**Background**

Sewer inspection crews need to see the inside of live pipes that nobody can enter. They need a tethered, skid-steered crawler that carries a pan, roll and zoom camera into the pipe and is hauled back on its cable. We expect to build 150 a year.

**Goals**

- Work in round pipes from 350 mm bore, with 45 mm clear under the body.
- Pull 120 N on wet concrete at 9 m/min, and travel at 18 m/min when little pull is needed.
- Take driven wheels of 120 mm later, for narrower pipes, without opening a sealed case.
- Roll freely when towed home without power.
- Look round the pipe without end, and pan through at least 250 degrees, both at 35 degrees a second.
- Give at least 8x optical zoom and 750 lm of light.
- Let a crew change the camera or a wheel on site with hand tools.

**Constraints**

- Length: 950 mm at most, with the tether's connector level.
- Height: 230 mm above the floor at most, in every position of camera and connector, not counting the tether.
- Mass: 35 kg at most.
- Supply: 110 V DC, 190 W, from the surface. The tether also carries video and a serial line.
- The tether ends in a 12-contact socket with an M26 x 1.5 coupling nut. It leaves level when driving and upright when the crawler is lowered to the pipe's floor.
- The tether's connection and a separate lifting point must each bear 900 N along the crawler, which hangs nose down on the winch.
- Sealed to IP68, at 10 m of water, in sewage and grit.

## Design

**Weight is grip**

Pull depends on weight before it depends on motors. On wet concrete I assume a friction of 0.5, so 120 N of pull needs 240 N of weight, or 24.5 kg. The mass therefore has a floor as well as a ceiling, and I budget 28 kg (275 N). For a wheel dropping off a pipe joint I take half the weight on one wheel, times three: about 410 N. The winch's 900 N is 3.3 times the weight.

The body, its covers, the camera clamp and the rear housing are of brass, an estimated 15 kg. In aluminium they would weigh about 5 kg, and the grip would fall to about 88 N. At 150 a year the body and clamp suit sand casting, followed by milling. The covers, belly plate and rear housing are milled from plate or block.

**A camera sunk between the wheels**

The camera is 503 mm long, the body 455 mm, and the connector reaches 205 mm behind it. End to end that is 1,163 mm, which is too long. With the camera lying on the deck, its 76 mm barrel would put the roll axis 74 mm above the axles, and the swinging head would reach 237 mm above the floor. So the barrel lies in a trough, with its axis 41 mm above the axles, and the drive goes under and behind it.

Tyres of 200 x 50 leave 54 mm under the belly. On 120 mm wheels only 14 mm would remain, too little over a 300 mm wheelbase at an uneven joint. I therefore drive three axles a side, 150 mm apart and with identical ends. The large tyres leave no room for a middle wheel, so that axle carries a cap.

**One motor a side, and two ratios**

Each side has a 60 W, 24 V motor with a 48:1 gearhead, which turns at 8000 / 48 = 167 rpm. A sliding gear pair gives 2:1 or 1:1, a bevel pair 3:1, and the last gears 30:18. The wheels turn at 17 or 33 rpm, which is 10.5 or 21 m/min.

The gearhead gives about 2.6 N m, and 3 at the current limit; the clutch holds 3.4. After losses a side has 20 N m in low gear and 10 in high. With all the weight on one side, grip can ask for 275 x 0.5 x 0.1 = 13.8 N m, which low gear gives and high gear does not. High gear is for the way back and for small wheels. One bronze yoke shifts both sides, by a knob at the tail.

A worm of high reduction could replace the bevel pair and part of the gearhead, but it would lock the wheels under tow. The bevels run backwards, and the electromagnetic tooth clutch opens when power fails.

**Nine gears in each side train**

A chain would need tensioning inside a sealed case. Instead, nine 30-tooth gears of module 1.25 span the wheelbase in eight steps of 37.5 mm. Three idlers between neighbouring axles make all wheels turn alike.

At a peak of 23 N m the tooth force is 23 / 0.01875 = 1.23 kN. In an 8 mm face that bends the teeth by about 340 MPa, hence case-hardened 16MnCr5, hobbed. An idler's pin carries twice that force. About half, 1.3 kN, goes into a brass socket in the cover: 1,300 / (8 x 3.7) = 44 MPa.

The axles are of hardened and ground 420 stainless, in a 6902 and a 6003 bearing. The 410 N wheel load puts 410 x 65.5 / 19.3 = 1.4 kN on the 6003, against a static rating of about 3.2 kN.

**Turning the view**

Endless roll needs a slip ring. Pan does not, so a ribbon cable coils round the lower trunnion and passes up its bore.

If 1 kg of head stands 10 mm off an axis, it asks for 0.1 N m. The rest is seal friction and dirt. Roll has 1.5 N m from a 22 mm gearmotor through 17:40 gears, at 41 degrees a second. At the slip clutch's 2.2 N m the teeth press with 146 N, 6.5 mm from the motor's face. That is 0.95 N m on a shaft good for 1.2.

Pan has 0.8 N m through a 16:24 toothed belt, at 43 degrees a second. At 1.2 N m the belt pulls 105 N of the 120 it bears. Fork and head are turned and milled aluminium. The two guards are investment-cast stainless.

**Keeping sewage out**

Body and camera are each charged with dry air to 0.7 bar, and pressure sensors report a loss. At 10 m only 0.3 bar remains across the seals. Each axle has a twin-lip PTFE pressure seal behind a greased, hardened grit shield. The roll axis has a larger seal of the same kind, the pan axis X-rings, and fixed joints O-rings.

**From the tether to the boards**

The connector swings 90 degrees on two shoulder screws. Its coupling leads the pull through shell, housing and hitch ears, past the contacts. A 6 mm drag-chain cable runs below the pivot into the tail, so that it stays slack at both ends of the swing.

A bought converter in the rear housing makes 24 V. One loom takes it to the drive board and brings a fused branch back to the camera's socket. Inlet and outlet have different shapes, so they cannot be exchanged. Motors, clutches, bevel gears, bearings, seals, slip ring, zoom block, tyres, plugs and sockets are bought.

**Building and opening it**

Gear and bearings are pressed onto each axle on the bench. Their outer rings slide into body and cover, so that a cover goes on by hand. Motors, clutches and gearbox form one cartridge. It comes out through the belly once the belly plate, detent, shift rod, plugs and two screws are removed, with the side cases shut. The camera slides along the open trough onto a guide pin and into its socket; the clamp follows with six M4 screws. Each wheel is held by one M8 screw.

**Check against the brief**

- Pipe bore: met. The wheels fit a circle of about 310 mm.
- Ground clearance: met, 54 mm.
- Length: met, about 860 mm with the head at its worst angle.
- Height: met, about 206 mm with the connector near upright.
- Mass: not yet shown. The budget is 28 kg, and the pieces may add up to nearly 32, only 3 under the limit; to be weighed. At 32 kg a dropping wheel takes 470 N and its 6003 1.6 kN, half the rating.
- Pull: to be tested. It is 137 N at a friction of 0.5.
- Speed: met, 10.5 and 21 m/min.
- Small wheels: met. All six axle ends are driven and lie outside the seals.
- Towing without power: met, by the clutches.
- Roll and pan: met, endless and 285 degrees, at 41 and 43 degrees a second. Scaled by diameter squared from the 0.3 N m assumed for an axle seal, the roll seal takes 0.8 of the 1.5 N m; this drag too is to be measured.
- Zoom: met, 10x. Light: about 900 lm, to be tested.
- Changing camera and wheels: met, with hexagon keys: six M4 screws for the camera, one M8 for a wheel.
- Tether: met, for its coupling, its signals and its 90 degree swing.
- Power: met. Both motors at their own 3.3 A limits would take 2 x 3.3 x 24 + 27 = 185 W before the converter's loss, so about 200 W at the tether. The drive board therefore holds both motors together to 5 A: 5 x 24 + 27 = 147 W, or about 160 W at the tether. One motor alone may still draw 3.3 A. In low gear 5 A gives 23 x 5 / 3.3 = 35 N m at the wheels, far more than the 13.8 that grip can take.
- 900 N at the tether: met. Each ear sees 450 N at 17 mm, about 100 MPa at its screw holes, where 316 stainless yields at about 205.
- 900 N at the tow eye: to be tested. The plate is 8 mm thick, and 900 x 28 mm over 253 mm³ is 100 MPa at the screws, about half its yield of about 205. At 6 mm it would see 185 MPa, which is too little margin for a lifting point.
- IP68 at 10 m: to be tested. On dry land the axle seals hold the full 0.7 bar, which is much for plain lip seals. These usually bear about 0.5 bar, so each axle has a twin-lip pressure seal for 10 bar, as on the roll axis. At 17 x 28 x 7 it fits the 9 mm long bore, and leaves a 2 mm wall in the cover's 32 mm snout. Its drag is to be measured. At an assumed 0.3 N m each, three seals take 0.9 of a side's 20 N m, and all six add 18 N to the pull of a tow home.
- 150 a year: open. The chosen processes suit three a week, but the machine hours must still be worked out.

Some weaknesses stay open. The camera can't be raised: it is nearly central in a 350 mm pipe, but almost 300 mm low in a 900 mm one. I must ask the buyer whether such pipes call for a lift. Looking ahead, the lens lies 20 mm behind the guards' tips, but at oblique angles a lamp bezel's corner stands about 2 mm ahead of them, so the guards must grow by 3 mm. Each cover must meet seven pins at once, so pin holes and sockets are each held to a position of 0.04 mm. At worst a pair then stands 0.04 mm apart, but a socket gives only 0.02 each way: before release the zones must halve, or the sockets grow to 8.08 mm. The idlers pass the axle bearings only with a tooth gap turned toward them.

Before release the tow eye must be pull-tested, and the axle seals tested both under water and on land at the full 0.7 bar.

design.py (build123d, millimetres) builds the pieces and their assembly, and ends with product, the parts list, where each made piece names the folder of its shop programs. Its other words: bodies: what moves as one, the first standing still; joins: how the copies of a body hold; joints: a tree, each at 0 in the pose drawn; stops: copies that meet at the end of a range; loops: pins that close a linkage; couples: gears, screws, belts and cables; followers: pushed along until they touch; rolls: how it runs on the floor; springs: their two ends; cables: drawn only; order: each copy with the way it comes from, and how far; show: about six seconds of the product at work; along: threaded on before the wire is fixed; yearly: how many are made in a year; spec: the ratings, loads, sizes and flows of such a product; drives: what moves each axis; tools: tool points with their payload; tolerances: datums, sizes and fits that matter, by piece. Part 1 of 5:

FILE: design.py
"""Tethered, skid-steered sewer inspection crawler with a pan, roll and zoom camera."""
from dataclasses import dataclass, replace
from functools import cache
from math import acos, atan2, cos, degrees, hypot, pi, radians, sin, sqrt, tan

from build123d import *


# ------------------------------------------------------------------ Main sizes
# Chassis pieces have their origin in the middle of the front axle; x runs to the rear.
YEARLY = 150
AXLE_Z, WHEELBASE, TRACK = 100, 300, 200
SIDES = (-1, 1)  # left, right
AXLE_X = [0, WHEELBASE / 2, WHEELBASE]
CAMERA_Z = 41  # roll axis above the axles
PAN_X, PAN_POSE, PAN_TRAVEL = -172, 53, 285
UP, DOWN, FRONT, REAR = (0, 0, 1), (0, 0, -1), (-1, 0, 0), (1, 0, 0)
PITCH = {2: 0.4, 2.5: 0.45, 3: 0.5, 4: 0.7, 5: 0.8, 6: 1, 8: 1.25}
CLEARANCE = {2: 2.4, 2.5: 2.9, 3: 3.4, 4: 4.5, 5: 5.5, 6: 6.6, 8: 9}
RING_PRESS, PIN_PRESS, DOWEL_PLAY = 0.012, 0.02, 0.03  # bores under their bearings (N7) and dowels; slip holes over dowels
GEAR_PRESS, END_FLOAT = 0.03, 0.2  # axles over their gears; play along a shaft
AXLE_PRESS, RING_SLIP = 0.006, 0.012  # axles over their bearings' bores (k5); bores over the outer rings that slide in (H7)
STOP_PLAY = 0.4  # on each side of a stop pin in its arc
SUNK_HEAD = 2.24  # ISO 10642 head over the thread's diameter
GROOVE = {1: (1.4, 0.75), 1.5: (2.05, 1.15), 2: (2.7, 1.5)}  # O-ring cord: width and depth of its groove


@dataclass(frozen=True)
class Holes:
    """Like holes. at: their mouths, or the seats of their screws; way: out of the work."""
    at: list
    way: tuple
    d: float
    depth: float
    kind: str = "drill"  # drill, flat (bottom), ream or tap
    through: bool = False
    sink: float = 0  # diameter of a countersink
    recess: tuple = ()  # diameter and height of a counterbore above the seat
    fine: float = 0  # pitch, if not coarse
    above: float = 0  # how far a curved face rises over the mouth

    @property
    def pitch(self):
        return self.fine or PITCH[self.d]

    @property
    def core(self):
        """Diameter and full depth of the first drill."""
        if self.kind == "tap":
            return round((self.d - self.pitch) * 20) / 20, self.depth + (0 if self.through else 1.5 * self.pitch + 0.1)
        if self.kind == "ream":
            return round((self.d - 0.2) * 20) / 20, self.depth + (0 if self.through else 0.6)
        return self.d, self.depth

    def lifted(self, by):
        return [tuple(c + w * by for c, w in zip(p, self.way)) for p in self.at]

    def passage(self, thick, sunk=False, **more):
        """The clearance holes in a piece of that thickness which is screwed down here."""
        return Holes(self.lifted(thick), self.way, CLEARANCE[self.d], thick, through=True, sink=SUNK_HEAD * self.d * sunk, **more)

    def slip(self, thick):
        """The holes in a piece of that thickness which slips over dowels that are pressed in here."""
        return Holes(self.at, tuple(-w for w in self.way), self.d + PIN_PRESS + DOWEL_PLAY, thick, "ream", True)


def rect(u0, u1, v0, v1, radius, grow=0):
    return [(u, v, radius + grow) for u, v in ((u0 - grow, v0 - grow), (u1 + grow, v0 - grow), (u1 + grow, v1 + grow), (u0 - grow, v1 + grow))]


def grown(corners, by):
    (u0, v0, _), _, (u1, v1, _), _ = corners
    return [(u, v, old[2] + by) for (u, v, _), old in zip(rect(u0, u1, v0, v1, 0, by), corners)]


def ring(radius, angles, z):
    return [(radius * cos(radians(a)), radius * sin(radians(a)), z) for a in angles]


# ------------------------------------------------------------------ Drive train
# Each side: gearmotor, clutch, two-speed box, bevel pair, cross shaft, drive idler, rear axle, and from there the side train.
# Gears, needle bearings, yoke and detent are packed with lithium EP2 grease, as is the room between each two seal lips.
TRAIN_MODULE, TRAIN_TEETH, TRAIN_WIDTH, TRAIN_Y = 1.25, 30, 8, 38.5
TRAIN_STEP = TRAIN_MODULE * TRAIN_TEETH
IDLER_X = [k * TRAIN_STEP for k in range(9) if k % 4]
BACKLASH, BOX_BACKLASH = 0.08, 0.15  # of a module
CROSS_X, CROSS_TEETH, DRIVE_IDLER_TEETH, DRIVE_WIDTH = 372, 18, 34, 10
TO_AXLE, TO_CROSS = (TRAIN_MODULE * (DRIVE_IDLER_TEETH + teeth) / 2 for teeth in (TRAIN_TEETH, CROSS_TEETH))  # from the drive idler
IDLER_DIP = acos((TO_AXLE ** 2 + (CROSS_X - WHEELBASE) ** 2 - TO_CROSS ** 2) / (2 * TO_AXLE * (CROSS_X - WHEELBASE)))
DRIVE_IDLER_X, DRIVE_IDLER_Z = WHEELBASE + TO_AXLE * cos(IDLER_DIP), -TO_AXLE * sin(IDLER_DIP)
IDLER_RISE = atan2(-DRIVE_IDLER_Z, CROSS_X - DRIVE_IDLER_X)
IDLER_PIN, IDLER_PIN_LENGTH, DRIVE_PIN_LENGTH, IDLER_PIN_Y = 8, 20, 24, 31.8
NEEDLE_CUP, IDLER_BOSS = 12, (16, 0.4)  # HK0808 and HK0810; the bosses keep the teeth off the case's walls
IDLER_BORE, IDLER_HOLE, IDLER_HOLE_R = NEEDLE_CUP - 0.02, 5, 11.5
CASE_BEARING, CASE_FLANGE, AXLE_BEARING = (15, 28, 7), (31, 1.5), (17, 35, 10)  # F6902 (6902 without its flange), 6003
BOX_BEARING, INPUT_BEARING, PINION_BEARING = (8, 19, 6), (8, 16, 5), (10, 22, 6)  # 698, 688, 6900
AXLE_SEAL, AXLE_SEAL_Y = (17, 28, 7), 60.5  # a pressure seal: its inner lip holds the dry air in, 0.7 bar on land, and its outer lip the water out
CASE_BEARING_Y, AXLE_BEARING_Y = 31, 49
AXLE_COLLAR_Y, CROSS_COLLAR_Y = AXLE_BEARING_Y - END_FLOAT, AXLE_BEARING_Y - 0.1  # the outer bearings are pressed home here; the end float lies behind them, in the cover
GEAR_SEAT, GEAR_BOSS, KEY, KEY_DEPTH, GEAR_KEY_LENGTH, BEVEL_KEY_LENGTH = 16, 19, 5, 3, 8, 16  # DIN 6885 keys
AXLE_SHOULDER, AXLE_END, AXLE_HEX, HEX_LEAD, SHIELD_T = 69, 80, 13, 1, 2
DRIVE_Y = 15.5  # motors, input shafts and layshafts, each side of the middle
BEVEL_MODULE, BEVEL_TEETH, BEVEL_FACE, BEVEL_HUB_Y, SHIM_T = 1.25, (15, 45), 9, 14.5, 0.3  # shims are chosen to set the bevel mesh
BOX_MODULE, LOW_TEETH, HIGH_TEETH, BOX_WIDTH, BOX_HUB, BOX_HEX = 0.7, (20, 40), 30, 7, 5, 11
INPUT_Z = -BOX_MODULE * HIGH_TEETH
PLATE_T, BOX_WALL, BOX_FRONT, BOX_GAP, SHIFT_TRAVEL, FORK_GROOVE = 8, 7, 292.5, 0.5, 16, 3
LOW_X = BOX_FRONT + BOX_GAP
CLUSTER_END = LOW_X + 2 * BOX_WIDTH + FORK_GROOVE
HIGH_X = CLUSTER_END + SHIFT_TRAVEL - BOX_WIDTH
BOX_REAR = HIGH_X + BOX_WIDTH + BOX_GAP
YOKE_END, PLATE_BACK = BOX_REAR - SHIFT_TRAVEL, BOX_REAR + PLATE_T
BEVEL_PIN_X, LAYSHAFT_END, SHAFT_FLAT = 339, 346, 3.2
MOTOR_D, MOTOR_LENGTH, MOTOR_PILOT, MOTOR_SHAFT = 30, 105, 16, 21
BULKHEAD_X, BULKHEAD_T, CLUTCH_D, CLUTCH_LENGTH, CLUTCH_TAB = 228, 6, 30, 28, (4, 19, 3)  # the tab's width, reach and thickness
CLUTCH_X, DETENT_X = BULKHEAD_X + BULKHEAD_T, BOX_REAR + PLATE_T / 2
CLUTCH_END, CLUTCH_TEETH = CLUTCH_X + CLUTCH_LENGTH, (19, 19.6)  # a clutch parts at its teeth, so far behind its front
INPUT_FRONT = CLUTCH_X + CLUTCH_TEETH[1] + 0.4  # the input shaft is keyed to the armature only, and the motor's shaft to the hub
ROD_D, ROD_Z, KNOB_X, KNOB_D, KNOB_LENGTH, DETENT_BALL, DETENT_DEPTH, DETENT_FLANK = 8, 21, 438, 20, 12, 4, 0.8, 30
# Motors, clutches and gearbox are one cartridge. It rises through the belly and slides back so far, into mesh and onto two pins.
CARTRIDGE_SLIDE, CARTRIDGE_PIN, CARTRIDGE_PIN_LENGTH, CARTRIDGE_PIN_AT = 10, 6, 10, (331, -12)

# ------------------------------------------------------------------ Body
NOSE_X, BODY_TOP, BODY_HALF, COVER_T, BELLY_T = -35, 36, 47, 6, 4
TAIL_X = 420
BOW_TOP, BOW_FOOT, KEEL = -19, 30, -46
BODY_BOTTOM = KEEL + BELLY_T
BOW_KNEE = NOSE_X + (BOW_FOOT - NOSE_X) * (BODY_BOTTOM - BOW_TOP) / (KEEL - BOW_TOP)
BODY_SIDE = [(NOSE_X, BODY_TOP), (NOSE_X, BOW_TOP), (BOW_KNEE, BODY_BOTTOM), (TAIL_X, BODY_BOTTOM), (TAIL_X, BODY_TOP)]
COVER_SIDE = [(NOSE_X, BODY_TOP, 4), (NOSE_X, BOW_TOP, 4), (BOW_FOOT, KEEL, 10), (TAIL_X, KEEL, 4), (TAIL_X, BODY_TOP, 4)]
COVER_ROUND = 3
BOSSES, CROSS_PAD, CROSS_PAD_Y = [(42, 62), (32, 68)], (18, 7.5), 58.5  # diameter and end of each step; radii over cross shaft and drive idler
SNOUT_D, BOSS_Y = BOSSES[1]
BARREL_D, SEAT_LEAD = 76, 1  # the barrel is turned to h8; the chamfer round its seat's mouth
SEAT_R, SEAT_SET, SEAT_END, SEAT_ROUND = BARREL_D / 2 + 0.1, 0.06, 270, 6  # the seats close on the barrel by SEAT_SET; the trough's end stops the camera
BAY_HALF, BAY_TOP, WELL_TOP, CASE_Y, CASE_HALF, CASE_FOOT = 32, -2, 30, 38, 21, -28
BAY = rect(39, 406, -BAY_HALF, BAY_HALF, 8.5)
WELL = rect(SEAT_END + 4, BAY[1][0], -BAY_HALF, BAY_HALF, 8.5)
WINDOW = rect(292, 349, -26, 26, 6.5)
CASE = [(-CASE_HALF, CASE_FOOT, -CASE_FOOT), (404, CASE_FOOT, 6.5), (404, CASE_HALF, 6.5), (-CASE_HALF, CASE_HALF, CASE_HALF)]
CHANNELS, CHANNEL_TOP = [rect(48, 260, *sorted((s * 19, s * BAY_HALF)), 6.5) for s in SIDES], 4  # over the bay, beside the trough
BOW_ROOM, BOW_ROOM_HALF, CAST_ROUND = [(-24, -5), (-24, -16), (20, -34.5), (50, -34.5), (50, -5)], 23, 4  # cored, and left as cast
RIB_HALF, BODY_RELIEF, COVER_RELIEF = 6, 3, 3.5


def reliefs(boss, corner):
    """The pockets between the ribs that carry idler pins and bearings."""
    ribs = [(x, boss if x in AXLE_X else RIB_HALF) for x in sorted(AXLE_X + IDLER_X)]
    return [rect(a + before, b - after, CASE_FOOT, CASE_HALF, corner) for (a, before), (b, after) in zip(ribs, ribs[1:])]


BODY_RELIEFS, COVER_RELIEFS = reliefs(18, 6.5), reliefs(20, 5.5)
DRIVE_ROOM = rect(WHEELBASE + 10, CASE[1][0], CASE_FOOT, CASE_HALF, 6.5)  # in the covers, for the wider gears
CASE_SEAL, BELLY_SEAL, HOUSING_SEAL = grown(CASE, 2.6), grown(BAY, 3.6), grown(WINDOW, 6.5)
BELLY = rect(BOW_FOOT, TAIL_X, -BODY_HALF + 0.1, BODY_HALF - 0.1, 2)
BELLY_HOLLOW, BELLY_HOLLOW_DEPTH = grown(BAY, -1), 1
COVER_SCREW_AT = [(-22, 28.5), (-27, -12)] + [(x, z) for x in (*IDLER_X[::3], *IDLER_X[2::3], 337.5, 411) for z in (28.5, -36)]
COVER_TAPS = {s: Holes([(x, s * BODY_HALF, z) for x, z in COVER_SCREW_AT], (0, s, 0), 4, 8.1, "tap") for s in SIDES}
JACK_TAPS = {s: Holes([(x, s * (BODY_HALF + COVER_T), z) for x, z in ((10, 28.5), (375, -36))], (0, s, 0), 4, COVER_T, "tap", True) for s in SIDES}  # to jack a cover off
IDLER_AT = [(x, 0) for x in IDLER_X] + [(DRIVE_IDLER_X, DRIVE_IDLER_Z)]
PIN_HOLES = {s: Holes([(x, s * CASE_Y, z) for x, z in IDLER_AT], (0, s, 0), IDLER_PIN - PIN_PRESS, CASE_Y - IDLER_PIN_Y, "ream") for s in SIDES}
# Each idler pin is pressed through the body's whole wall, and its outer end bears in a close socket of the cover. Together they locate the cover
SOCKET_LEAD, SOCKET_D = 0.3, IDLER_PIN + 0.04
PIN_POSITION = 0.04  # the zone in which each pin's hole and each socket lies, so that a cover goes over all seven pins
DRIVE_SOCKET_DEPTH, SOCKET_DEPTH = IDLER_PIN_Y + DRIVE_PIN_LENGTH + END_FLOAT - AXLE_BEARING_Y, IDLER_PIN_Y + IDLER_PIN_LENGTH + END_FLOAT - BODY_HALF
DRIVE_PIN_SOCKET = {s: Holes([(DRIVE_IDLER_X, s * AXLE_BEARING_Y, DRIVE_IDLER_Z)], (0, -s, 0), SOCKET_D, DRIVE_SOCKET_DEPTH, "flat", sink=SOCKET_D + 2 * SOCKET_LEAD) for s in SIDES}
PIN_SOCKETS = {s: Holes([(x, s * BODY_HALF, 0) for x in IDLER_X], (0, -s, 0), SOCKET_D, SOCKET_DEPTH, "flat", sink=SOCKET_D + 2 * SOCKET_LEAD) for s in SIDES}
CARTRIDGE_PIN_HOLES = {s: Holes([(CARTRIDGE_PIN_AT[0], s * CASE_Y, CARTRIDGE_PIN_AT[1])], (0, s, 0), CARTRIDGE_PIN - PIN_PRESS, CASE_Y - BAY_HALF, "ream", True) for s in SIDES}
CARTRIDGE_TAPS = Holes([(268.5, s * 25.5, BAY_TOP) for s in SIDES], DOWN, 4, 7.6, "tap")
BELLY_TAPS = Holes([(x, s * 41, BODY_BOTTOM) for x in range(50, 391, 85) for s in SIDES], DOWN, 4, 7.1, "tap")
DRIVE_BOARD_X, DRIVE_BOARD_SIZE, DRIVE_BOARD_POSTS, BOARD_T, DRIVE_BOARD_LIFT = 76, (70, 58), (30, 15), 1.6, 3
DRIVE_PLUGS = {"supply": (-29, 0), "link": (-14, 25), "left motor": (22, 8), "right motor": (22, -8), "left clutch": (25, 24.5), "right clutch": (25, -24.5)}
BRIDGE_AT = {"left": (7, 8), "right": (7, -10)}  # on the drive board
BOARD_TAPS = Holes([(DRIVE_BOARD_X + i * DRIVE_BOARD_POSTS[0], j * DRIVE_BOARD_POSTS[1], BAY_TOP) for i in SIDES for j in SIDES], DOWN, 3, 4.5, "tap")
GAP_PAD, GAP_PAD_T = rect(BRIDGE_AT["left"][0] - 10, BRIDGE_AT["left"][0] + 10, -18, 18, 0.5), 3.5  # behind both bridges, against the body
BOW_HOLE = Holes([(24.75, -CASE_Y + BODY_RELIEF, -16)], (0, -1, 0), 12, 2 * (CASE_Y - BODY_RELIEF), through=True)  # lets dry air through both side cases
PIGTAIL_D, CLIP_REACH, P_CLIP = 6, 9.5, (8, 1)  # the clip's width and thickness
CLIP_TAP = Holes([(360, 0, WELL_TOP)], DOWN, 3, 3.8, "tap")
VALVE_TAP = Holes([(385, -18, BODY_TOP)], UP, 8, BODY_TOP - WELL_TOP, "tap", True, fine=1)
ROD_BORE = Holes([(TAIL_X, 0, ROD_Z)], REAR, ROD_D, TAIL_X - BAY[1][0], "ream", True)
ROD_GLAND = Holes(ROD_BORE.at, REAR, 10.4, 2, "flat")

# ------------------------------------------------------------------ Camera clamp and rear housing
CLAMP_TOP, CLAMP_CROWN, CLAMP_GAP, CLAMP_ROUND, CLAMP_CHAMFER = 88, 22, 1.5, 6, 3
CLAMP_BACK, CLAMP_TAIL, CLAMP_TAIL_TOP, CLAMP_LEDGE = 160, 237, 56, 51
CLAMP_BOTTOM, CLAMP_EAVE = BODY_TOP + CLAMP_GAP, CLAMP_TOP - BODY_HALF + CLAMP_CROWN
CLAMP_SECTION = [(BODY_HALF, CLAMP_BOTTOM), (BODY_HALF, CLAMP_EAVE, CLAMP_ROUND), (CLAMP_CROWN, CLAMP_TOP, CLAMP_ROUND),
                 (-CLAMP_CROWN, CLAMP_TOP, CLAMP_ROUND), (-BODY_HALF, CLAMP_EAVE, CLAMP_ROUND), (-BODY_HALF, CLAMP_BOTTOM)]
CLAMP_RELIEFS = [(-19, 4, 43.5), (26, 129, 43.5)]  # from, to, radius
CLAMP_PLAN = [(x, s * y) for s in SIDES for x, y in [(NOSE_X, BODY_HALF), (CLAMP_TAIL - CLAMP_CHAMFER, BODY_HALF), (CLAMP_TAIL, BODY_HALF - CLAMP_CHAMFER)][::-s]]
CLAMP_SCREW_Y, CLAMP_NOTCH = 42.5, 8.4
CLAMP_TAPS, TAIL_TAPS = (Holes([(x, s * CLAMP_SCREW_Y, BODY_TOP) for x in places for s in SIDES], UP, 4, 7.6, "tap") for places in ((15, 140), (225,)))
# The camera slides along the open trough onto its guide pin, and the clamp is laid on after it. The tails stand on shims, and the other four screws squeeze the barrel
CLAMP_HOLES, TAIL_HOLES = (replace(taps.passage(seat - BODY_TOP), depth=seat - CLAMP_BOTTOM) for taps, seat in ((CLAMP_TAPS, CLAMP_LEDGE), (TAIL_TAPS, CLAMP_TAIL_TOP)))
HOUSING_X, HOUSING_HALF, HOUSING_TOP, HOUSING_CROWN, HOUSING_SLOPE, HOUSING_BACK = (281, 360), 36, 72, 20, 30, 7
HOUSING_FLANGE, HOUSING_CEILING, HOUSING_ROOM = 4, 62, rect(290, 351, -30, 30, 6.5)
HOUSING_ROUND, HOUSING_CHAMFER, HOUSING_EAVE = 8, 3, HOUSING_TOP - (HOUSING_HALF - HOUSING_CROWN) * tan(radians(HOUSING_SLOPE))
HOUSING_PLAN = [(x, s * y, *more) for s in SIDES
                for x, y, *more in [(HOUSING_X[0], HOUSING_HALF - HOUSING_CHAMFER), (HOUSING_X[0] + HOUSING_CHAMFER, HOUSING_HALF), (HOUSING_X[1], HOUSING_HALF, 3)][::-s]]
HOUSING_SECTION = [(s * y, *rest) for s in SIDES for y, *rest in [(HOUSING_HALF, BODY_TOP), (HOUSING_HALF, HOUSING_EAVE, HOUSING_ROUND), (HOUSING_CROWN, HOUSING_TOP, HOUSING_ROUND)][::-s]]
HOUSING_FOOT = rect(*HOUSING_X, -BODY_HALF, BODY_HALF, 3)
HOUSING_TAPS = Holes([(x, s * 41.5, BODY_TOP) for x in (290, 320.5, 351) for s in SIDES], UP, 4, 7.1, "tap")
# The camera's plug and socket are keyed, and each is clocked by the four screws of its flange. A guide pin finds the end cap before they meet
PLUG_Z, PLUG_NOSE, PLUG_SHELL, PLUG_FLANGE, PLUG_POSTS = 9, 17, 16, (24, 2.5), 8  # the plug lies above the roll axis, and its nose behind the cap
GUIDE_PIN, GUIDE_LENGTH, GUIDE_AT = 6, 36, (23, 3)  # beside and above the roll axis
SOCKET_BORE = Holes([(HOUSING_X[0], 0, CAMERA_Z + PLUG_Z)], FRONT, PLUG_SHELL, HOUSING_ROOM[0][0] - HOUSING_X[0], through=True, sink=PLUG_SHELL + 0.8)
SOCKET_TAPS = Holes([(HOUSING_X[0], i * PLUG_POSTS, CAMERA_Z + PLUG_Z + j * PLUG_POSTS) for i in SIDES for j in SIDES], FRONT, 2.5, 6.2, "tap")
GUIDE_SEAT = Holes([(HOUSING_X[0], GUIDE_AT[0], CAMERA_Z + GUIDE_AT[1])], FRONT, GUIDE_PIN - PIN_PRESS, 7, "ream")
# The housing unplugs. The pigtail's 110 V inlet, on the left, is round, and the loom's 24 V outlet, on the right, is oblong: neither plug enters the other's socket
LOOM_X, LOOM_Y, LOOM_SOCKET, LOOM_SOCKET_BASE, INLET_D, INLET_FOOT = 296.7, 19.5, (10, 16, 9), 2, 12, (9.5, 7)  # the foot's reach and width
LOOM_TAPS = Holes([(LOOM_X, y, HOUSING_CEILING) for y in (INLET_FOOT[0] - LOOM_Y, LOOM_Y)], DOWN, 2.5, 3.7, "tap")
BRICK_X, BRICK_SIZE, BRICK_POSTS, BRICK_PINS = 322, (36.8, 57.9, 12.7), (13.1, 23.6), (7.6, 25.4)  # quarter brick
BRICK_TAPS = Holes([(BRICK_X + i * BRICK_POSTS[0], j * BRICK_POSTS[1], HOUSING_CEILING) for i in SIDES for j in SIDES], DOWN, 3, 4.8, "tap")
FUSE_X, FUSE_Y, FUSE, FUSE_HEIGHT, HOLDER_SIZE, HOLDER_BASE = 345.7, -12, (5.2, 20), 8.5, (9, 24, 10.5), 2
FUSE_TAP = Holes([(FUSE_X, FUSE_Y, HOUSING_CEILING)], DOWN, 3, 4.8, "tap")
EARTH_TAP, STAR_T, LUG_T, LUG_REACH, LUG_HEIGHT = Holes([(FUSE_X, 20, HOUSING_CEILING)], DOWN, 4, 5.9, "tap"), 0.5, 0.8, 6, 5

# ------------------------------------------------------------------ Hitch
HITCH_X, HITCH_Z, HITCH_T, HITCH_BEND, HITCH_HALF, HITCH_GAP, HITCH_FOOT = 510, -10, 4, 4, 20, 20.5, 47
HITCH_BORE, HITCH_PIN, HITCH_STOP, HITCH_STOP_R, HITCH_TRAVEL = 10, 8, 5, 12, 90
HITCH_TAPS = Holes([(TAIL_X, s * 39.5, HITCH_Z + dz) for s in SIDES for dz in (-11, 11)], REAR, 5, 8.3, "tap")
EAR_REACH, EAR_END = HITCH_X - TAIL_X, 19
EAR_HOLES = Holes([(HITCH_TAPS.at[2][1], z - HITCH_Z, HITCH_T) for _, _, z in HITCH_TAPS.at[2:]], UP, CLEARANCE[5], HITCH_T, through=True)
EAR_BORE = Holes([(HITCH_GAP + HITCH_T, 0, EAR_REACH)], REAR, HITCH_BORE, HITCH_T, "ream", True)
# The pigtail is a drag-chain cable, with 117.5 free between its two glands. Both lie below the pivot, so that the bend takes up the sag as the connector tips up:
# the cable is never taut, and never bends tighter than 45, or 7.5 diameters.
GLAND_HEIGHT, TAIL_GLAND_DROP, CLEVIS_GLAND_DROP, PIGTAIL_SAG = 22, 19, 9, (-19, -28)  # the sag's lowest point, from the pivot
GLAND_TAP = Holes([(TAIL_X, 0, HITCH_Z - TAIL_GLAND_DROP)], REAR, 12, TAIL_X - BAY[1][0], "tap", True, fine=1.5)
TOW_TAPS = Holes([(TAIL_X, s * 12.5, 28) for s in SIDES], REAR, 6, 9.6, "tap")
TOW_T, TOW_Z, TOW_HOLE = 8, 49, 14
TOW_HOLES = replace(TOW_TAPS, at=[(y, z, 0) for _, y, z in TOW_TAPS.at], way=UP).passage(TOW_T, True)
TOW_SIDE = [(22, 12, 3), (22, BODY_TOP, 10), (12, TOW_Z + 13, 11)]
# The gland's nut stands outside, in the clevis, and is tightened last. The plug is wired outside the mouth; its tails then fold into the 17 of room in front of it.
CONNECTOR_D, CONNECTOR_FLATS, CONNECTOR_SPAN, CONNECTOR_BORE, CONNECTOR_FLOOR = 46, 40, (-17, 100), 32, 75
CLEVIS_GAP, CLEVIS_END, CLEVIS_ROUND = 26, 67, 4.2
CLEVIS_SLOT = rect(-CLEVIS_GAP / 2, CLEVIS_GAP / 2, 2 * CONNECTOR_SPAN[0], CLEVIS_END, CLEVIS_ROUND)
SHOULDER, CHEEK_T = HITCH_GAP + HITCH_T + 0.5 - CONNECTOR_FLATS / 2, (CONNECTOR_FLATS - CLEVIS_GAP) / 2
CONNECTOR_PROFILE = [(0, CONNECTOR_SPAN[0]), (CONNECTOR_D / 2 - 2, CONNECTOR_SPAN[0]), (CONNECTOR_D / 2, CONNECTOR_SPAN[0] + 2),
                     (CONNECTOR_D / 2, CONNECTOR_SPAN[1] - 0.5), (CONNECTOR_D / 2 - 0.5, CONNECTOR_SPAN[1]), (CONNECTOR_BORE / 2 + 0.6, CONNECTOR_SPAN[1]),
                     (CONNECTOR_BORE / 2, CONNECTOR_SPAN[1] - 1.5), (CONNECTOR_BORE / 2, CONNECTOR_FLOOR, 0.8), (0, CONNECTOR_FLOOR)]
TETHER_FLANGE, TETHER_SPIGOT, TETHER_ROOT = (36, 4, 6), 8, CONNECTOR_BORE / 2 - GROOVE[1.5][1]  # the flange's side, thickness and corners; the root of its O-ring's groove
# The tether's coupling nut screws onto the plug's shell, M26 x 1.5 (ISO 261): it holds the tether on, and leads its pull past the contacts into the flange
COUPLING_D, COUPLING_SPAN, COUPLING_ROOT, SHELL_BORE = 26, (6, 15), 23.7, 21
TETHER_TAPS = Holes(ring(19.5, (45, 135, 225, 315), CONNECTOR_SPAN[1]), UP, 3, 6.8, "tap")
PIVOT_TAPS = {s: Holes([(s * CONNECTOR_FLATS / 2, 0, 0)], (s, 0, 0), 6, CHEEK_T, "tap", True) for s in SIDES}
STOP_HOLE = Holes([(-CONNECTOR_FLATS / 2, 0, -HITCH_STOP_R)], FRONT, HITCH_STOP - PIN_PRESS, CHEEK_T, "ream", True)
PIGTAIL_TAP = Holes([(0, -CLEVIS_GLAND_DROP, CLEVIS_END)], DOWN, 12, CONNECTOR_FLOOR - CLEVIS_END, "tap", True, fine=1.5)

# ------------------------------------------------------------------ Wheels; z is the distance from the crawler's middle
TYRE_D, TYRE_CROWN, TREAD_HEIGHT, TREAD_COUNT, TREAD_ROW, TREAD_BLOCK = 200, 30, 3.5, 42, 16, (10.5, 12.5)
RIM_D, BEAD_D, RIM_HALF, RIM_LIP, RIM_SPLIT, RIM_WEB = 112, 96, 21, 3, 108, 4
CROWN_CENTRE, TYRE_WALL, BEAD_HALF = TYRE_D / 2 - TREAD_HEIGHT - TYRE_CROWN, 4, RIM_HALF - RIM_LIP
HUB_D, HUB_SLEEVE, HUB_BORE, HUB_SEAT, HUB_FACE = 63, 36, 22, 127, 134
RIM_OUT, RIM_IN, HUB_FOOT, HUB_WEB = TRACK / 2 + RIM_HALF, TRACK / 2 - RIM_HALF, AXLE_SHOULDER + SHIELD_T, AXLE_END + 0.5
VALVE_R, VALVE_HOLE, VALVE_SLOT, HUB_SCREW_R, BOLT_ANGLES, DRAIN_ANGLES = 34, 13, 9, 24.5, (90, 210, 330), (30, 150, 270)
VALVE_OPENING = rect(VALVE_R - 3, VALVE_R + 2, 0, 0, 0, VALVE_HOLE / 2)
OUTER_RIM = [(HUB_SLEEVE / 2 + 0.5, RIM_SPLIT), (BEAD_D / 2 - 0.5, RIM_SPLIT), (BEAD_D / 2, RIM_SPLIT + 0.5), (BEAD_D / 2, RIM_OUT - RIM_LIP),
             (RIM_D / 2, RIM_OUT - RIM_LIP), (RIM_D / 2, RIM_OUT, 1), (HUB_D / 2, RIM_OUT, 4), (HUB_D / 2, HUB_SEAT),
             (HUB_SLEEVE / 2 + 0.5, HUB_SEAT), (HUB_SLEEVE / 2, HUB_SEAT - 0.5), (HUB_SLEEVE / 2, RIM_SPLIT + 0.5)]
INNER_RIM = [(HUB_SLEEVE / 2, RIM_SPLIT - RIM_WEB), (BEAD_D / 2 - 2.5, RIM_SPLIT - RIM_WEB, 0.8), (BEAD_D / 2 - 2.5, RIM_IN), (RIM_D / 2, RIM_IN, 1),
             (RIM_D / 2, RIM_IN + RIM_LIP), (BEAD_D / 2, RIM_IN + RIM_LIP), (BEAD_D / 2, RIM_SPLIT - 0.5), (BEAD_D / 2 - 0.5, RIM_SPLIT),
             (HUB_SLEEVE / 2 + 0.5, RIM_SPLIT), (HUB_SLEEVE / 2, RIM_SPLIT - 0.5)]
VALVE_NOTCH, VALVE_NOTCH_DEPTH = rect(VALVE_R, BEAD_D / 2 + VALVE_SLOT / 2, 0, 0, 0, VALVE_SLOT / 2), VALVE_SLOT + 0.5
HEX_PILOT = AXLE_HEX / 2
HEX_MOUTH = [(HEX_PILOT, HUB_FOOT + HEX_LEAD), (HEX_PILOT + HEX_LEAD, HUB_FOOT)]
HUB = [*HEX_MOUTH, (HUB_SLEEVE / 2 - 1, HUB_FOOT), (HUB_SLEEVE / 2 - 0.03, HUB_FOOT + 1), (HUB_SLEEVE / 2 - 0.03, HUB_SEAT), (HUB_D / 2, HUB_SEAT),
       (HUB_D / 2, HUB_FACE - 0.8), (HUB_D / 2 - 0.8, HUB_FACE), (HUB_BORE / 2 + 0.5, HUB_FACE), (HUB_BORE / 2, HUB_FACE - 0.5), (HUB_BORE / 2, HUB_WEB), (HEX_PILOT, HUB_WEB)]
AXLE_CAP = [*HEX_MOUTH, (12, HUB_FOOT), (12, HUB_WEB - 1), (11, HUB_WEB), (HEX_PILOT, HUB_WEB)]
RIM_TAPS = Holes(ring(38, BOLT_ANGLES, RIM_SPLIT), DOWN, 8, RIM_OUT - RIM_SPLIT + 1.5, "tap", True)
HUB_TAPS = Holes(ring(HUB_SCREW_R, BOLT_ANGLES, HUB_FACE), UP, 5, HUB_FACE - HUB_SEAT, "tap", True)
RIM_HUB_HOLES = Holes(ring(HUB_SCREW_R, BOLT_ANGLES, RIM_SPLIT), DOWN, CLEARANCE[5], HUB_SEAT - RIM_SPLIT, through=True)
RIM_BOSS_HOLES = replace(RIM_HUB_HOLES, at=ring(HUB_SCREW_R, DRAIN_ANGLES, RIM_SPLIT), d=7)
RIM_DRAINS = Holes(ring(37, DRAIN_ANGLES, RIM_SPLIT), DOWN, 4, RIM_TAPS.depth, through=True)
WEB_HOLES = [replace(h, way=UP, d=d, depth=RIM_WEB, kind="drill") for h, d in ((RIM_TAPS, CLEARANCE[8]), (RIM_HUB_HOLES, CLEARANCE[5]))]
AXLE_TAP, WASHER_T = Holes([(0, 0, AXLE_END)], UP, 8, 14.5, "tap"), 3
# The shield is a cup round the cover's snout: a labyrinth, packed with grease. It is hardened, and spreads the wheel screw's force from the axle's shoulder to the hub
SHIELD_GAP, SHIELD_LIP, SHIELD_HEX, AXLE_LEAD = 0.5, BOSSES[0][1] + 1, AXLE_HEX + 0.1, 1.2
SHIELD = [(HEX_PILOT, AXLE_SHOULDER), (SNOUT_D / 2 + SHIELD_GAP, AXLE_SHOULDER), (SNOUT_D / 2 + SHIELD_GAP, SHIELD_LIP), (HUB_SLEEVE / 2 - 0.1, SHIELD_LIP), (HUB_SLEEVE / 2 - 0.1, HUB_FOOT),
          (HEX_PILOT, HUB_FOOT)]
CLIP_T, CLIP_GROOVE = 1.3, 12  # DIN 6799 12
AXLE_TIP, GEAR_SEAT_R, CASE_R, COLLAR_R = AXLE_HEX / cos(pi / 6) / 2 - 0.1, (GEAR_SEAT + GEAR_PRESS) / 2, CASE_BEARING[0] / 2, 10.4
CASE_SEAT, AXLE_SEAT = ((bearing[0] + AXLE_PRESS) / 2 for bearing in (CASE_BEARING, AXLE_BEARING))
SEAL_TRACK = AXLE_SEAL[0] / 2 - 0.01  # the 6003 passes over it without touching
# Outward thrust goes from the axle's collar into the 6003; inward thrust through the gear's boss into the flanged 6902
AXLE = [(0, CASE_BEARING_Y), (CASE_R - 0.5, CASE_BEARING_Y), (CASE_SEAT, CASE_BEARING_Y + 0.5), (CASE_SEAT, CASE_Y), (GEAR_SEAT / 2 - 0.2, CASE_Y + 0.2), (GEAR_SEAT_R, TRAIN_Y + 0.3),
        (GEAR_SEAT_R, TRAIN_Y + TRAIN_WIDTH), (COLLAR_R, TRAIN_Y + TRAIN_WIDTH), (COLLAR_R, AXLE_COLLAR_Y), (AXLE_SEAT, AXLE_COLLAR_Y), (AXLE_SEAT, AXLE_SEAL_Y - 1), (SEAL_TRACK, AXLE_SEAL_Y),
        (SEAL_TRACK, AXLE_SHOULDER - 1), (AXLE_BEARING[0] / 2 - 0.3, AXLE_SHOULDER), (AXLE_TIP, AXLE_SHOULDER), (AXLE_TIP, AXLE_END - AXLE_LEAD), (AXLE_TIP - AXLE_LEAD, AXLE_END), (0, AXLE_END)]
CLIP_Y, BEVEL_BACK, CROSS_END = BEVEL_HUB_Y - CLIP_T, CASE_BEARING_Y - SHIM_T, AXLE_BEARING_Y + CASE_BEARING[2] - 0.5
CROSS_TIP, CROSS_SHOULDER, CROSS_SEAT = TRAIN_MODULE * (CROSS_TEETH + 2) / 2, 9.2, CASE_R + 0.006  # m5 in both bearings
CROSS_SHAFT = [(0, CLIP_Y - 2), (CASE_R - 0.5, CLIP_Y - 2), (CASE_R, CLIP_Y - 1.5), (CASE_R, CLIP_Y - 0.05), (CLIP_GROOVE / 2, CLIP_Y - 0.05), (CLIP_GROOVE / 2, BEVEL_HUB_Y), (CASE_R, BEVEL_HUB_Y),
               (CASE_R, CASE_BEARING_Y), (CROSS_SEAT, CASE_BEARING_Y + 0.5), (CROSS_SEAT, CASE_Y), (CROSS_SHOULDER, CASE_Y), (CROSS_SHOULDER, TRAIN_Y), (CROSS_TIP, TRAIN_Y),
               (CROSS_TIP, TRAIN_Y + DRIVE_WIDTH), (CROSS_SHOULDER, TRAIN_Y + DRIVE_WIDTH), (CROSS_SHOULDER, CROSS_COLLAR_Y), (CROSS_SEAT, CROSS_COLLAR_Y),
               (CROSS_SEAT, CROSS_END - 0.8), (CASE_R - 0.8, CROSS_END), (0, CROSS_END)]
GEAR_KEY = (TRAIN_Y + TRAIN_WIDTH / 2 - 0.1, GEAR_KEY_LENGTH, GEAR_SEAT / 2 - KEY_DEPTH)  # middle, length, floor
BEVEL_KEY = ((BEVEL_HUB_Y + BEVEL_BACK) / 2 + 0.05, BEVEL_KEY_LENGTH, CASE_R - KEY_DEPTH)
KEYWAY_TOP = 2.3  # over the shaft

# ------------------------------------------------------------------ Drive cartridge; the shafts' z runs to the rear
JOURNAL, BOX_HEX_TIP, HEX_PLAY, GEAR_HEX = BOX_BEARING[0] / 2, BOX_HEX / 2 + 0.9, 0.1, BOX_HEX + 0.16  # the gears' hexagons leave room for what hardening moves
SEATED, FREE = JOURNAL + 0.004, JOURNAL - 0.01  # m5 in bearings of clearance C3, and clear in front of them
INPUT_SEATED = JOURNAL + 0.0065  # n5: the input shaft's bearings are narrow and need the tighter fit, with clearance C4
LAY_SEATED, LAY_FREE = PINION_BEARING[0] / 2 + 0.004, PINION_BEARING[0] / 2 - 0.005
BOX_PINION_BORE, BOX_PINION_BOSS, INPUT_COLLAR = 8.5, (10, BOX_GAP - 0.1), 5
PINION_SEAT = (BOX_PINION_BORE + 0.02) / 2  # both pinions are pressed on, and hold some 15 N m
POINT_DEPTH = 1.25  # a 90 degree groove along each gap points the ends of the teeth that enter first
INPUT_END, LAYSHAFT_FRONT = BOX_REAR + INPUT_BEARING[2] + 1, BOX_FRONT - BOX_BEARING[2]  # the input shaft's seat runs 0.5 past its rear bearing, so that the whole ring is pressed
INPUT_SHAFT = [(0, INPUT_FRONT), (JOURNAL - 0.8, INPUT_FRONT), (FREE, INPUT_FRONT + 1), (FREE, LAYSHAFT_FRONT), (INPUT_SEATED, LAYSHAFT_FRONT + 1), (INPUT_SEATED, BOX_FRONT + END_FLOAT),
               (PINION_SEAT, LOW_X + 0.3), (PINION_SEAT, LOW_X + BOX_WIDTH), (INPUT_COLLAR, LOW_X + BOX_WIDTH), (INPUT_COLLAR, HIGH_X), (PINION_SEAT, HIGH_X), (PINION_SEAT, HIGH_X + BOX_WIDTH - 0.3),
               (INPUT_SEATED, BOX_REAR - END_FLOAT), (INPUT_SEATED, INPUT_END - 0.5), (JOURNAL - 0.5, INPUT_END), (0, INPUT_END)]
HEX_SPAN = (BOX_FRONT + SHIM_T, BOX_REAR - END_FLOAT)
LAYSHAFT = [(0, LAYSHAFT_FRONT), (JOURNAL - 0.5, LAYSHAFT_FRONT), (SEATED, LAYSHAFT_FRONT + 0.5), (SEATED, HEX_SPAN[0]), (BOX_HEX_TIP, HEX_SPAN[0]), (BOX_HEX_TIP, HEX_SPAN[1]),
            (LAY_SEATED, HEX_SPAN[1]), (LAY_SEATED, PLATE_BACK - 1.5), (LAY_FREE, PLATE_BACK - 0.5), (LAY_FREE, LAYSHAFT_END - 0.5), (LAY_FREE - 0.5, LAYSHAFT_END), (0, LAYSHAFT_END)]
BEVEL_PIN_HOLE = Holes([(0, PINION_BEARING[0] / 2, BEVEL_PIN_X)], (0, 1, 0), 3, PINION_BEARING[0], through=True)
HIGH_HUB_D, HUB_PRESS = 16, 0.04  # the high gear's hub is pressed into the low gear
BOX_HALF, BOX_FOOT, BOX_SHOULDER, BOX_TOP, BOX_FACE = 30.5, BODY_BOTTOM + 1, 21, WELL_TOP - 0.5, BOX_FRONT - BOX_WALL
BOX_PLAN, BOX_UPPER = rect(CLUTCH_X, BOX_REAR, -BOX_HALF, BOX_HALF, 0.5), [(BOX_FACE, -BOX_HALF, 6), (BOX_REAR, -BOX_HALF, 0.5), (BOX_REAR, BOX_HALF, 0.5), (BOX_FACE, BOX_HALF, 6)]
DUCT_HALF, DUCT_FLOOR, DUCT_END, TOWER_HALF, TOWER_END = 4.8, BAY_TOP - 5, BOX_FRONT - 2, 10.5, 305  # the loom lies in the duct, clear of all that turns
BOX_CROWN = [(x, s * y, corner) for s in SIDES for x, y, corner in [(DUCT_END, TOWER_HALF, 3), (TOWER_END, TOWER_HALF, 6.5), (TOWER_END, BOX_HALF, 0.5), (BOX_REAR, BOX_HALF, 0.5)][::-s]]
DUCT = rect(CLUTCH_X - 10, DUCT_END, -DUCT_HALF, DUCT_HALF, 4.5)
CHAMBER_FLOOR, CHAMBER_ROOF, YOKE_WAY = -33, 15.5, rect(-7.5, 7.5, 5, 27.3, 4.2)
CLUTCH_ROOM, CLUTCH_ROOM_END = CLUTCH_D + 1, CLUTCH_END + 1
CLUTCH_SLOTS = [rect(s * DRIVE_Y, s * DRIVE_Y, BOX_FOOT - 3, INPUT_Z - CLUTCH_D / 2 + 3, 0, CLUTCH_TAB[0] / 2 + 0.2) for s in SIDES]
CARTRIDGE_HOLES = CARTRIDGE_TAPS.passage(BAY_TOP - BOX_FOOT - 5.5, recess=(7.5, 5.5))


def box_seats(x, way, height, bearing, relief, beyond, through=True):
    """A bearing's seats on both sides, and the reliefs beyond their shoulders, which run so far from the seats' mouths."""
    seat = Holes([(x, s * DRIVE_Y, height) for s in SIDES], way, bearing[1] - RING_PRESS, bearing[2], "flat", sink=bearing[1] + 0.6)
    return seat, Holes(seat.lifted(-seat.depth), way, relief, beyond - seat.depth, "flat", through)


LAY_FRONT_SEATS, INPUT_FRONT_SEATS = box_seats(BOX_FRONT, REAR, 0, BOX_BEARING, 16, BOX_WALL + 0.5, False), box_seats(BOX_FRONT, REAR, INPUT_Z, INPUT_BEARING, 13, BOX_FRONT - CLUTCH_ROOM_END)
LAY_REAR_SEATS, INPUT_REAR_SEATS = box_seats(BOX_REAR, FRONT, 0, PINION_BEARING, 19, PLATE_T), box_seats(BOX_REAR, FRONT, INPUT_Z, INPUT_BEARING, 13, PLATE_T)
BOX_DOWEL, BOX_DOWEL_LENGTH = 3, 10
PLATE_TAPS = Holes([(BOX_REAR, s * 24, z) for s in SIDES for z in (22.5, BOX_FOOT + 4)], REAR, 4, 9.1, "tap")
PLATE_DOWELS = Holes([(BOX_REAR, 15, 22.5), (BOX_REAR, -15, BOX_FOOT + 4)], REAR, BOX_DOWEL - PIN_PRESS, 6, "ream")
BULKHEAD_TAPS = Holes([(CLUTCH_X, -27, -5.7), (CLUTCH_X, 27, -5.7), (CLUTCH_X, 0, -36.5)], FRONT, 3, 6.8, "tap")
BULKHEAD_DOWELS = Holes([(CLUTCH_X, s * 27, BOX_FOOT + 4) for s in SIDES], FRONT, BOX_DOWEL - PIN_PRESS, 6, "ream")
PLATE_HALF, PLATE_LEAD = BAY_HALF - 0.05, 2  # plate and bulkhead centre the cartridge in the bay


def plate_outline(top, *notch):
    half = [(PLATE_HALF, BOX_FOOT, 1), (PLATE_HALF, top - PLATE_LEAD), (PLATE_HALF - PLATE_LEAD / 2, top), *notch]
    return half + [(-y, *rest) for y, *rest in reversed(half)]


PLATE_OUTLINE, BULKHEAD_OUTLINE = plate_outline(BOX_TOP), plate_outline(BAY_TOP - 0.2, (DUCT_HALF, BAY_TOP - 0.2), (DUCT_HALF, -12.6, DUCT_HALF - 0.3))
PLATE_SLOTS = [rect(*sorted((s * (CASE_Y - CARTRIDGE_PIN_LENGTH - 0.3), s * CASE_Y)), CARTRIDGE_PIN_AT[1], CARTRIDGE_PIN_AT[1], 0, CARTRIDGE_PIN / 2 + 0.02) for s in SIDES]
SLOT_FLOOR = CARTRIDGE_PIN_AT[0] - CARTRIDGE_PIN / 2  # it stops on the pins, and so sets the bevel pinions' depth
PLATE_ROD = Holes([(BOX_REAR, 0, ROD_Z)], FRONT, ROD_D, PLATE_T, "ream", True)
DETENT_TAP = Holes([(DETENT_X, 0, BOX_FOOT)], DOWN, 5, 12, "tap")
DETENT_BORE = Holes(DETENT_TAP.at, DOWN, DETENT_TAP.core[0], ROD_Z - BOX_FOOT - 3.3)
ROD_R = ROD_D / 2 - 0.025
BALL_Z, DETENT_SCREW = ROD_Z - ROD_R + DETENT_DEPTH - DETENT_BALL / 2, 10
SPRING_FOOT = BOX_FOOT + DETENT_SCREW
SPRING_D, SPRING_WIRE, SPRING_COILS, SPRING_FREE, SPRING_FITTED = 3.9, 0.7, 34, 52, BALL_Z - DETENT_BALL / 2 - SPRING_FOOT  # 16 N
MOTOR_TAPS = Holes(ring(11, (45, 135, 225, 315), 0), UP, 3, 7, "tap")

MOTOR_HOLES = Holes([(BULKHEAD_X, s * DRIVE_Y + x, INPUT_Z + y) for s in SIDES for x, y, _ in MOTOR_TAPS.at], REAR, 3, 0).passage(BULKHEAD_T, True)
MOTOR_PILOTS = Holes([(CLUTCH_X, s * DRIVE_Y, INPUT_Z) for s in SIDES], REAR, MOTOR_PILOT, BULKHEAD_T, "ream", True)
YOKE_HALF, BRIDGE_HALF, YOKE_Z, YOKE_PLAY = 26, 5.5, (-9.7, CHAMBER_ROOF - 1, 26), 0.15  # foot of the blade, underside and top of the bridge
YOKE_BLADE = (LOW_X + BOX_WIDTH + YOKE_PLAY, LOW_X + BOX_WIDTH + FORK_GROOVE - YOKE_PLAY)
YOKE_SECTION = [(s * y, *rest) for s in SIDES for y, *rest in [(YOKE_HALF, YOKE_Z[0], 3), (YOKE_HALF, YOKE_Z[1], 3), (BRIDGE_HALF, YOKE_Z[1], 3.2), (BRIDGE_HALF, YOKE_Z[2], 0.5)][::-s]]
YOKE_BRIDGE = rect(-BRIDGE_HALF, BRIDGE_HALF, *YOKE_Z[1:], 0.5)
YOKE_EYES = Holes([(YOKE_BLADE[1], s * DRIVE_Y, 0) for s in SIDES], REAR, HIGH_HUB_D + 0.2, YOKE_BLADE[1] - YOKE_BLADE[0], "flat", True)
YOKE_TAP, ROD_THREAD, KNOB_THREAD = Holes([(YOKE_END, 0, ROD_Z)], REAR, 6, YOKE_END - BOX_FRONT, "tap", True), 12, 8
DETENT_GROOVES, DETENT_ROOT = [DETENT_X - k * SHIFT_TRAVEL / 2 for k in range(3)], 1  # low, neutral and high
DETENT_V = DETENT_DEPTH + DETENT_BALL / 2 * (1 / cos(radians(DETENT_FLANK)) - 1)  # the depth at which the flanks would meet


def rod_end(shoulder, tip):
    """An M6 stud with its relief, from the rod's shoulder to its tip."""
    way = 1 if tip > shoulder else -1
    return [(ROD_R, shoulder - way), (ROD_R - 0.3, shoulder), (2.3, shoulder), (2.3, shoulder + 2 * way), (3, shoulder + 2 * way), (3, tip - 0.7 * way), (2.3, tip), (0, tip)]


SHIFT_ROD = [*reversed(rod_end(YOKE_END, YOKE_END - ROD_THREAD)), *rod_end(KNOB_X, KNOB_X + KNOB_THREAD)]

# ------------------------------------------------------------------ Camera barrel; z runs to the rear along the roll axis
BARREL_SPAN, CAP_END = (-52, 250), SEAT_END
# The screw holes lie in the barrel's wider mouths, which the O-rings pass unsqueezed; 15 degree ramps lead them into their seats
BARREL_BORE, BARREL_SEAT, BARREL_MOUTH, MOUTH_Z, BARREL_RAMP = 70, 70.5, 72, (-22.8, 241.8), 2.8
NOSE_REAR, CAP_FRONT, SPIGOT, SPIGOT_LAND, SPIGOT_GROOVE = -8, 230, BARREL_MOUTH / 2 - 0.04, BARREL_SEAT / 2 - 0.05, BARREL_SEAT / 2 - 1.55
NOSE_RING_Z, CAP_RING_Z, BARREL_SCREW_Z = -15, 235, (-25, 244)
ROLL_BEARING, ROLL_BEARING_Z, ROLL_SEAL = (25, 37, 7), (-44, NOSE_REAR - 7), (28, 40, 7)  # 6805
SEAL_PRESS = 0.15  # the steel cases of roll and axle seals over their bores, as DIN 3760 has it
MOUNT_FOOT, MOUNT_BORE = NOSE_REAR - 3, 44  # the roll mount is centred on the nose's boss, which is turned with the rear bearing's seat
NOSE_FACE, ROLL_SEAL_Z, NOSE_SEAT = BARREL_SPAN[0] - 1.5, ROLL_BEARING_Z[0] - 8, (ROLL_BEARING[1] - RING_PRESS) / 2


def o_groove(radius, root, z, cord=2):
    return [(radius, z - GROOVE[cord][0] / 2), (root, z - GROOVE[cord][0] / 2), (root, z + GROOVE[cord][0] / 2), (radius, z + GROOVE[cord][0] / 2)]


BARREL = [(BARREL_D / 2, BARREL_SPAN[0]), (BARREL_D / 2, BARREL_SPAN[1]), (BARREL_MOUTH / 2 + 0.5, BARREL_SPAN[1]), (BARREL_MOUTH / 2, BARREL_SPAN[1] - 1.5), (BARREL_MOUTH / 2, MOUTH_Z[1]),
          (BARREL_SEAT / 2, MOUTH_Z[1] - BARREL_RAMP), (BARREL_SEAT / 2, CAP_FRONT - 1), (BARREL_BORE / 2, CAP_FRONT - 2), (BARREL_BORE / 2, NOSE_REAR + 2), (BARREL_SEAT / 2, NOSE_REAR + 1),
          (BARREL_SEAT / 2, MOUTH_Z[0] + BARREL_RAMP), (BARREL_MOUTH / 2, MOUTH_Z[0]), (BARREL_MOUTH / 2, BARREL_SPAN[0] + 1.5), (BARREL_MOUTH / 2 + 0.5, BARREL_SPAN[0])]
BARREL_NOSE = [(ROLL_SEAL[1] / 2 + 0.5, NOSE_FACE), (BARREL_D / 2, NOSE_FACE), (BARREL_D / 2, BARREL_SPAN[0]), (SPIGOT, BARREL_SPAN[0]), (SPIGOT, MOUTH_Z[0] - 0.3), (SPIGOT_LAND, MOUTH_Z[0] + 1.5),
               *o_groove(SPIGOT_LAND, SPIGOT_GROOVE, NOSE_RING_Z), (SPIGOT_LAND, MOUNT_FOOT - 1), (SPIGOT_LAND - 0.6, MOUNT_FOOT),
               (MOUNT_BORE / 2 - 0.01, MOUNT_FOOT), (MOUNT_BORE / 2 - 0.01, NOSE_REAR - 0.3), (MOUNT_BORE / 2 - 0.3, NOSE_REAR),
               (NOSE_SEAT + 0.5, NOSE_REAR), (NOSE_SEAT, NOSE_REAR - 0.5), (NOSE_SEAT, ROLL_BEARING_Z[1]),
               (16.5, ROLL_BEARING_Z[1]), (16.5, ROLL_BEARING_Z[0] + ROLL_BEARING[2]), (NOSE_SEAT, ROLL_BEARING_Z[0] + ROLL_BEARING[2]),
               (NOSE_SEAT, ROLL_BEARING_Z[0] - 0.5), (NOSE_SEAT + 0.5, ROLL_BEARING_Z[0] - 1), (ROLL_SEAL[1] / 2, ROLL_BEARING_Z[0] - 1), (ROLL_SEAL[1] / 2, NOSE_FACE + 1)]
CAP_SEAM, CAP_ROOM = (256, 258, BARREL_D / 2 - 1), (27, 248)
END_CAP = [(0, CAP_ROOM[1]), (CAP_ROOM[0], CAP_ROOM[1], 0.8), (CAP_ROOM[0], CAP_FRONT), (SPIGOT_LAND - 0.6, CAP_FRONT), (SPIGOT_LAND, CAP_FRONT + 1), *o_groove(SPIGOT_LAND, SPIGOT_GROOVE, CAP_RING_Z),
           (SPIGOT_LAND, MOUTH_Z[1] - 1.5), (SPIGOT, MOUTH_Z[1] + 0.3), (SPIGOT, BARREL_SPAN[1]), (BARREL_D / 2, BARREL_SPAN[1]), (BARREL_D / 2, CAP_SEAM[0]), (CAP_SEAM[2], CAP_SEAM[0]),
           (CAP_SEAM[2], CAP_SEAM[1]), (BARREL_D / 2, CAP_SEAM[1]), (BARREL_D / 2, CAP_END, SEAT_ROUND + 0.5), (0, CAP_END)]
PLUG_BORE = replace(SOCKET_BORE, at=[(0, PLUG_Z, CAP_END)], way=UP, depth=CAP_END - CAP_ROOM[1])
PLUG_TAPS = replace(SOCKET_TAPS, at=[(y, z - CAMERA_Z, CAP_END) for _, y, z in SOCKET_TAPS.at], way=UP)
GUIDE_HOLE = Holes([(*GUIDE_AT, CAP_END)], UP, GUIDE_PIN + 0.4, 19, sink=10)
BARREL_WAYS, BARREL_SUNK = (REAR, FRONT, (0, -1, 0)), 0.15  # the screws lie low, out of the way of the seat
BARREL_HOLES = [Holes([(w[0] * (BARREL_D / 2 - BARREL_SUNK), w[1] * (BARREL_D / 2 - BARREL_SUNK), z)], w, CLEARANCE[2.5], 3, through=True, sink=SUNK_HEAD * 2.5, above=BARREL_SUNK)
                for z in BARREL_SCREW_Z for w in BARREL_WAYS]
SPIGOT_TAPS = [Holes(h.lifted(SPIGOT - BARREL_D / 2 + BARREL_SUNK), h.way, 2.5, 5, "tap") for h in BARREL_HOLES]
FORK_REAR, FLANGE_D, FLANGE_T, SPINDLE_BORE, ROLL_SEAT, ROLL_THREAD = -54.5, 50, 6, 8, 16, 22
FLANGE_Z = FORK_REAR - FLANGE_T
# On the spindle the nut follows the rear bearing, and the gear comes last: so the pinion's teeth lie close to its motor's bearings
ROLL_MODULE, ROLL_TEETH, ROLL_BACKLASH, ROLL_WIDTH, ROLL_HUB, ROLL_HUB_D = 0.8, (17, 40), 0.12, 6, 2, 22
NUT_D, NUT_T, NUT_NOSE = 33, 6, (28, 1)  # the nut's nose bears on the inner ring only
NUT_END, ROLL_MOTOR_Y = NOSE_REAR + NUT_T, ROLL_MODULE * sum(ROLL_TEETH) / 2
ROLL_GEAR_Z, THREAD_START, THREAD_ROOT, ROLL_SEAT_R = NUT_END + 0.5, NOSE_REAR + 1.5, ROLL_THREAD / 2 - 0.7, ROLL_SEAT / 2 - 0.015
ROLL_TEETH_Z, ROLL_GEAR_END = ROLL_GEAR_Z + ROLL_HUB, ROLL_GEAR_Z + ROLL_HUB + ROLL_WIDTH
SPINDLE_END, CIRCLIP_T, CIRCLIP_GROOVE = ROLL_GEAR_END + 3, 1, (15.2, 1.1)  # DIN 471 16
ROLL_KEY, ROLL_KEY_W, ROLL_KEYWAY_TOP = ((ROLL_GEAR_Z + ROLL_GEAR_END) / 2, 6, ROLL_SEAT / 2 - 1.8), 3, 1.4
SPINDLE = [(SPINDLE_BORE / 2 + 1, FLANGE_Z), (FLANGE_D / 2 - 0.5, FLANGE_Z), (FLANGE_D / 2 - 0.06, FLANGE_Z + 0.5), (FLANGE_D / 2 - 0.06, FORK_REAR), (ROLL_SEAL[0] / 2, FORK_REAR),
           (ROLL_SEAL[0] / 2, ROLL_BEARING_Z[0] - 1), (ROLL_SEAL[0] / 2 - 0.4, ROLL_BEARING_Z[0]), (ROLL_BEARING[0] / 2, ROLL_BEARING_Z[0]), (ROLL_BEARING[0] / 2, NOSE_REAR - 1),
           (ROLL_BEARING[0] / 2 - 0.5, NOSE_REAR - 0.5), (THREAD_ROOT, NOSE_REAR - 0.5), (THREAD_ROOT, THREAD_START), (ROLL_THREAD / 2, THREAD_START), (ROLL_THREAD / 2, ROLL_GEAR_Z - 0.7),
           (THREAD_ROOT, ROLL_GEAR_Z), (ROLL_SEAT_R, ROLL_GEAR_Z), (ROLL_SEAT_R, ROLL_GEAR_END), (CIRCLIP_GROOVE[0] / 2, ROLL_GEAR_END), (CIRCLIP_GROOVE[0] / 2, ROLL_GEAR_END + CIRCLIP_GROOVE[1]),
           (ROLL_SEAT_R, ROLL_GEAR_END + CIRCLIP_GROOVE[1]), (ROLL_SEAT_R, SPINDLE_END - 0.5), (ROLL_SEAT / 2 - 0.5, SPINDLE_END), (SPINDLE_BORE / 2, SPINDLE_END), (SPINDLE_BORE / 2, FLANGE_Z + 1)]
FLANGE_TAPS = Holes(ring(19.5, (45, 135, 225, 315), FLANGE_Z), UP, 4, 9.1, "tap")
SPINDLE_VENT = Holes([(0, ROLL_BEARING[0] / 2, -29)], (0, 1, 0), 2.5, 9, through=True, sink=3.2)  # dry air passes on through the shielded rear bearing
# The fork's loom ends in a socket in the spindle. The slip ring's rotor plugs into it, and is turned by the flat on its nose
ROTOR_NOSE, ROTOR_FLAT, ROTOR_SOCKET_LENGTH = 5.5, 2.2, 14
ROTOR_SOCKET_TAP = Holes([(-ROLL_SEAT / 2, 0, ROLL_KEY[0])], FRONT, 3, (ROLL_SEAT - SPINDLE_BORE) / 2 + 0.5, "tap", True)
HOME_R, HOME_GAP, MAGNET = 12, 1.5, (3, 2)
MAGNET_HOLE = Holes(ring(HOME_R, [270], ROLL_GEAR_END), UP, MAGNET[0] + 0.05, MAGNET[1], "flat")
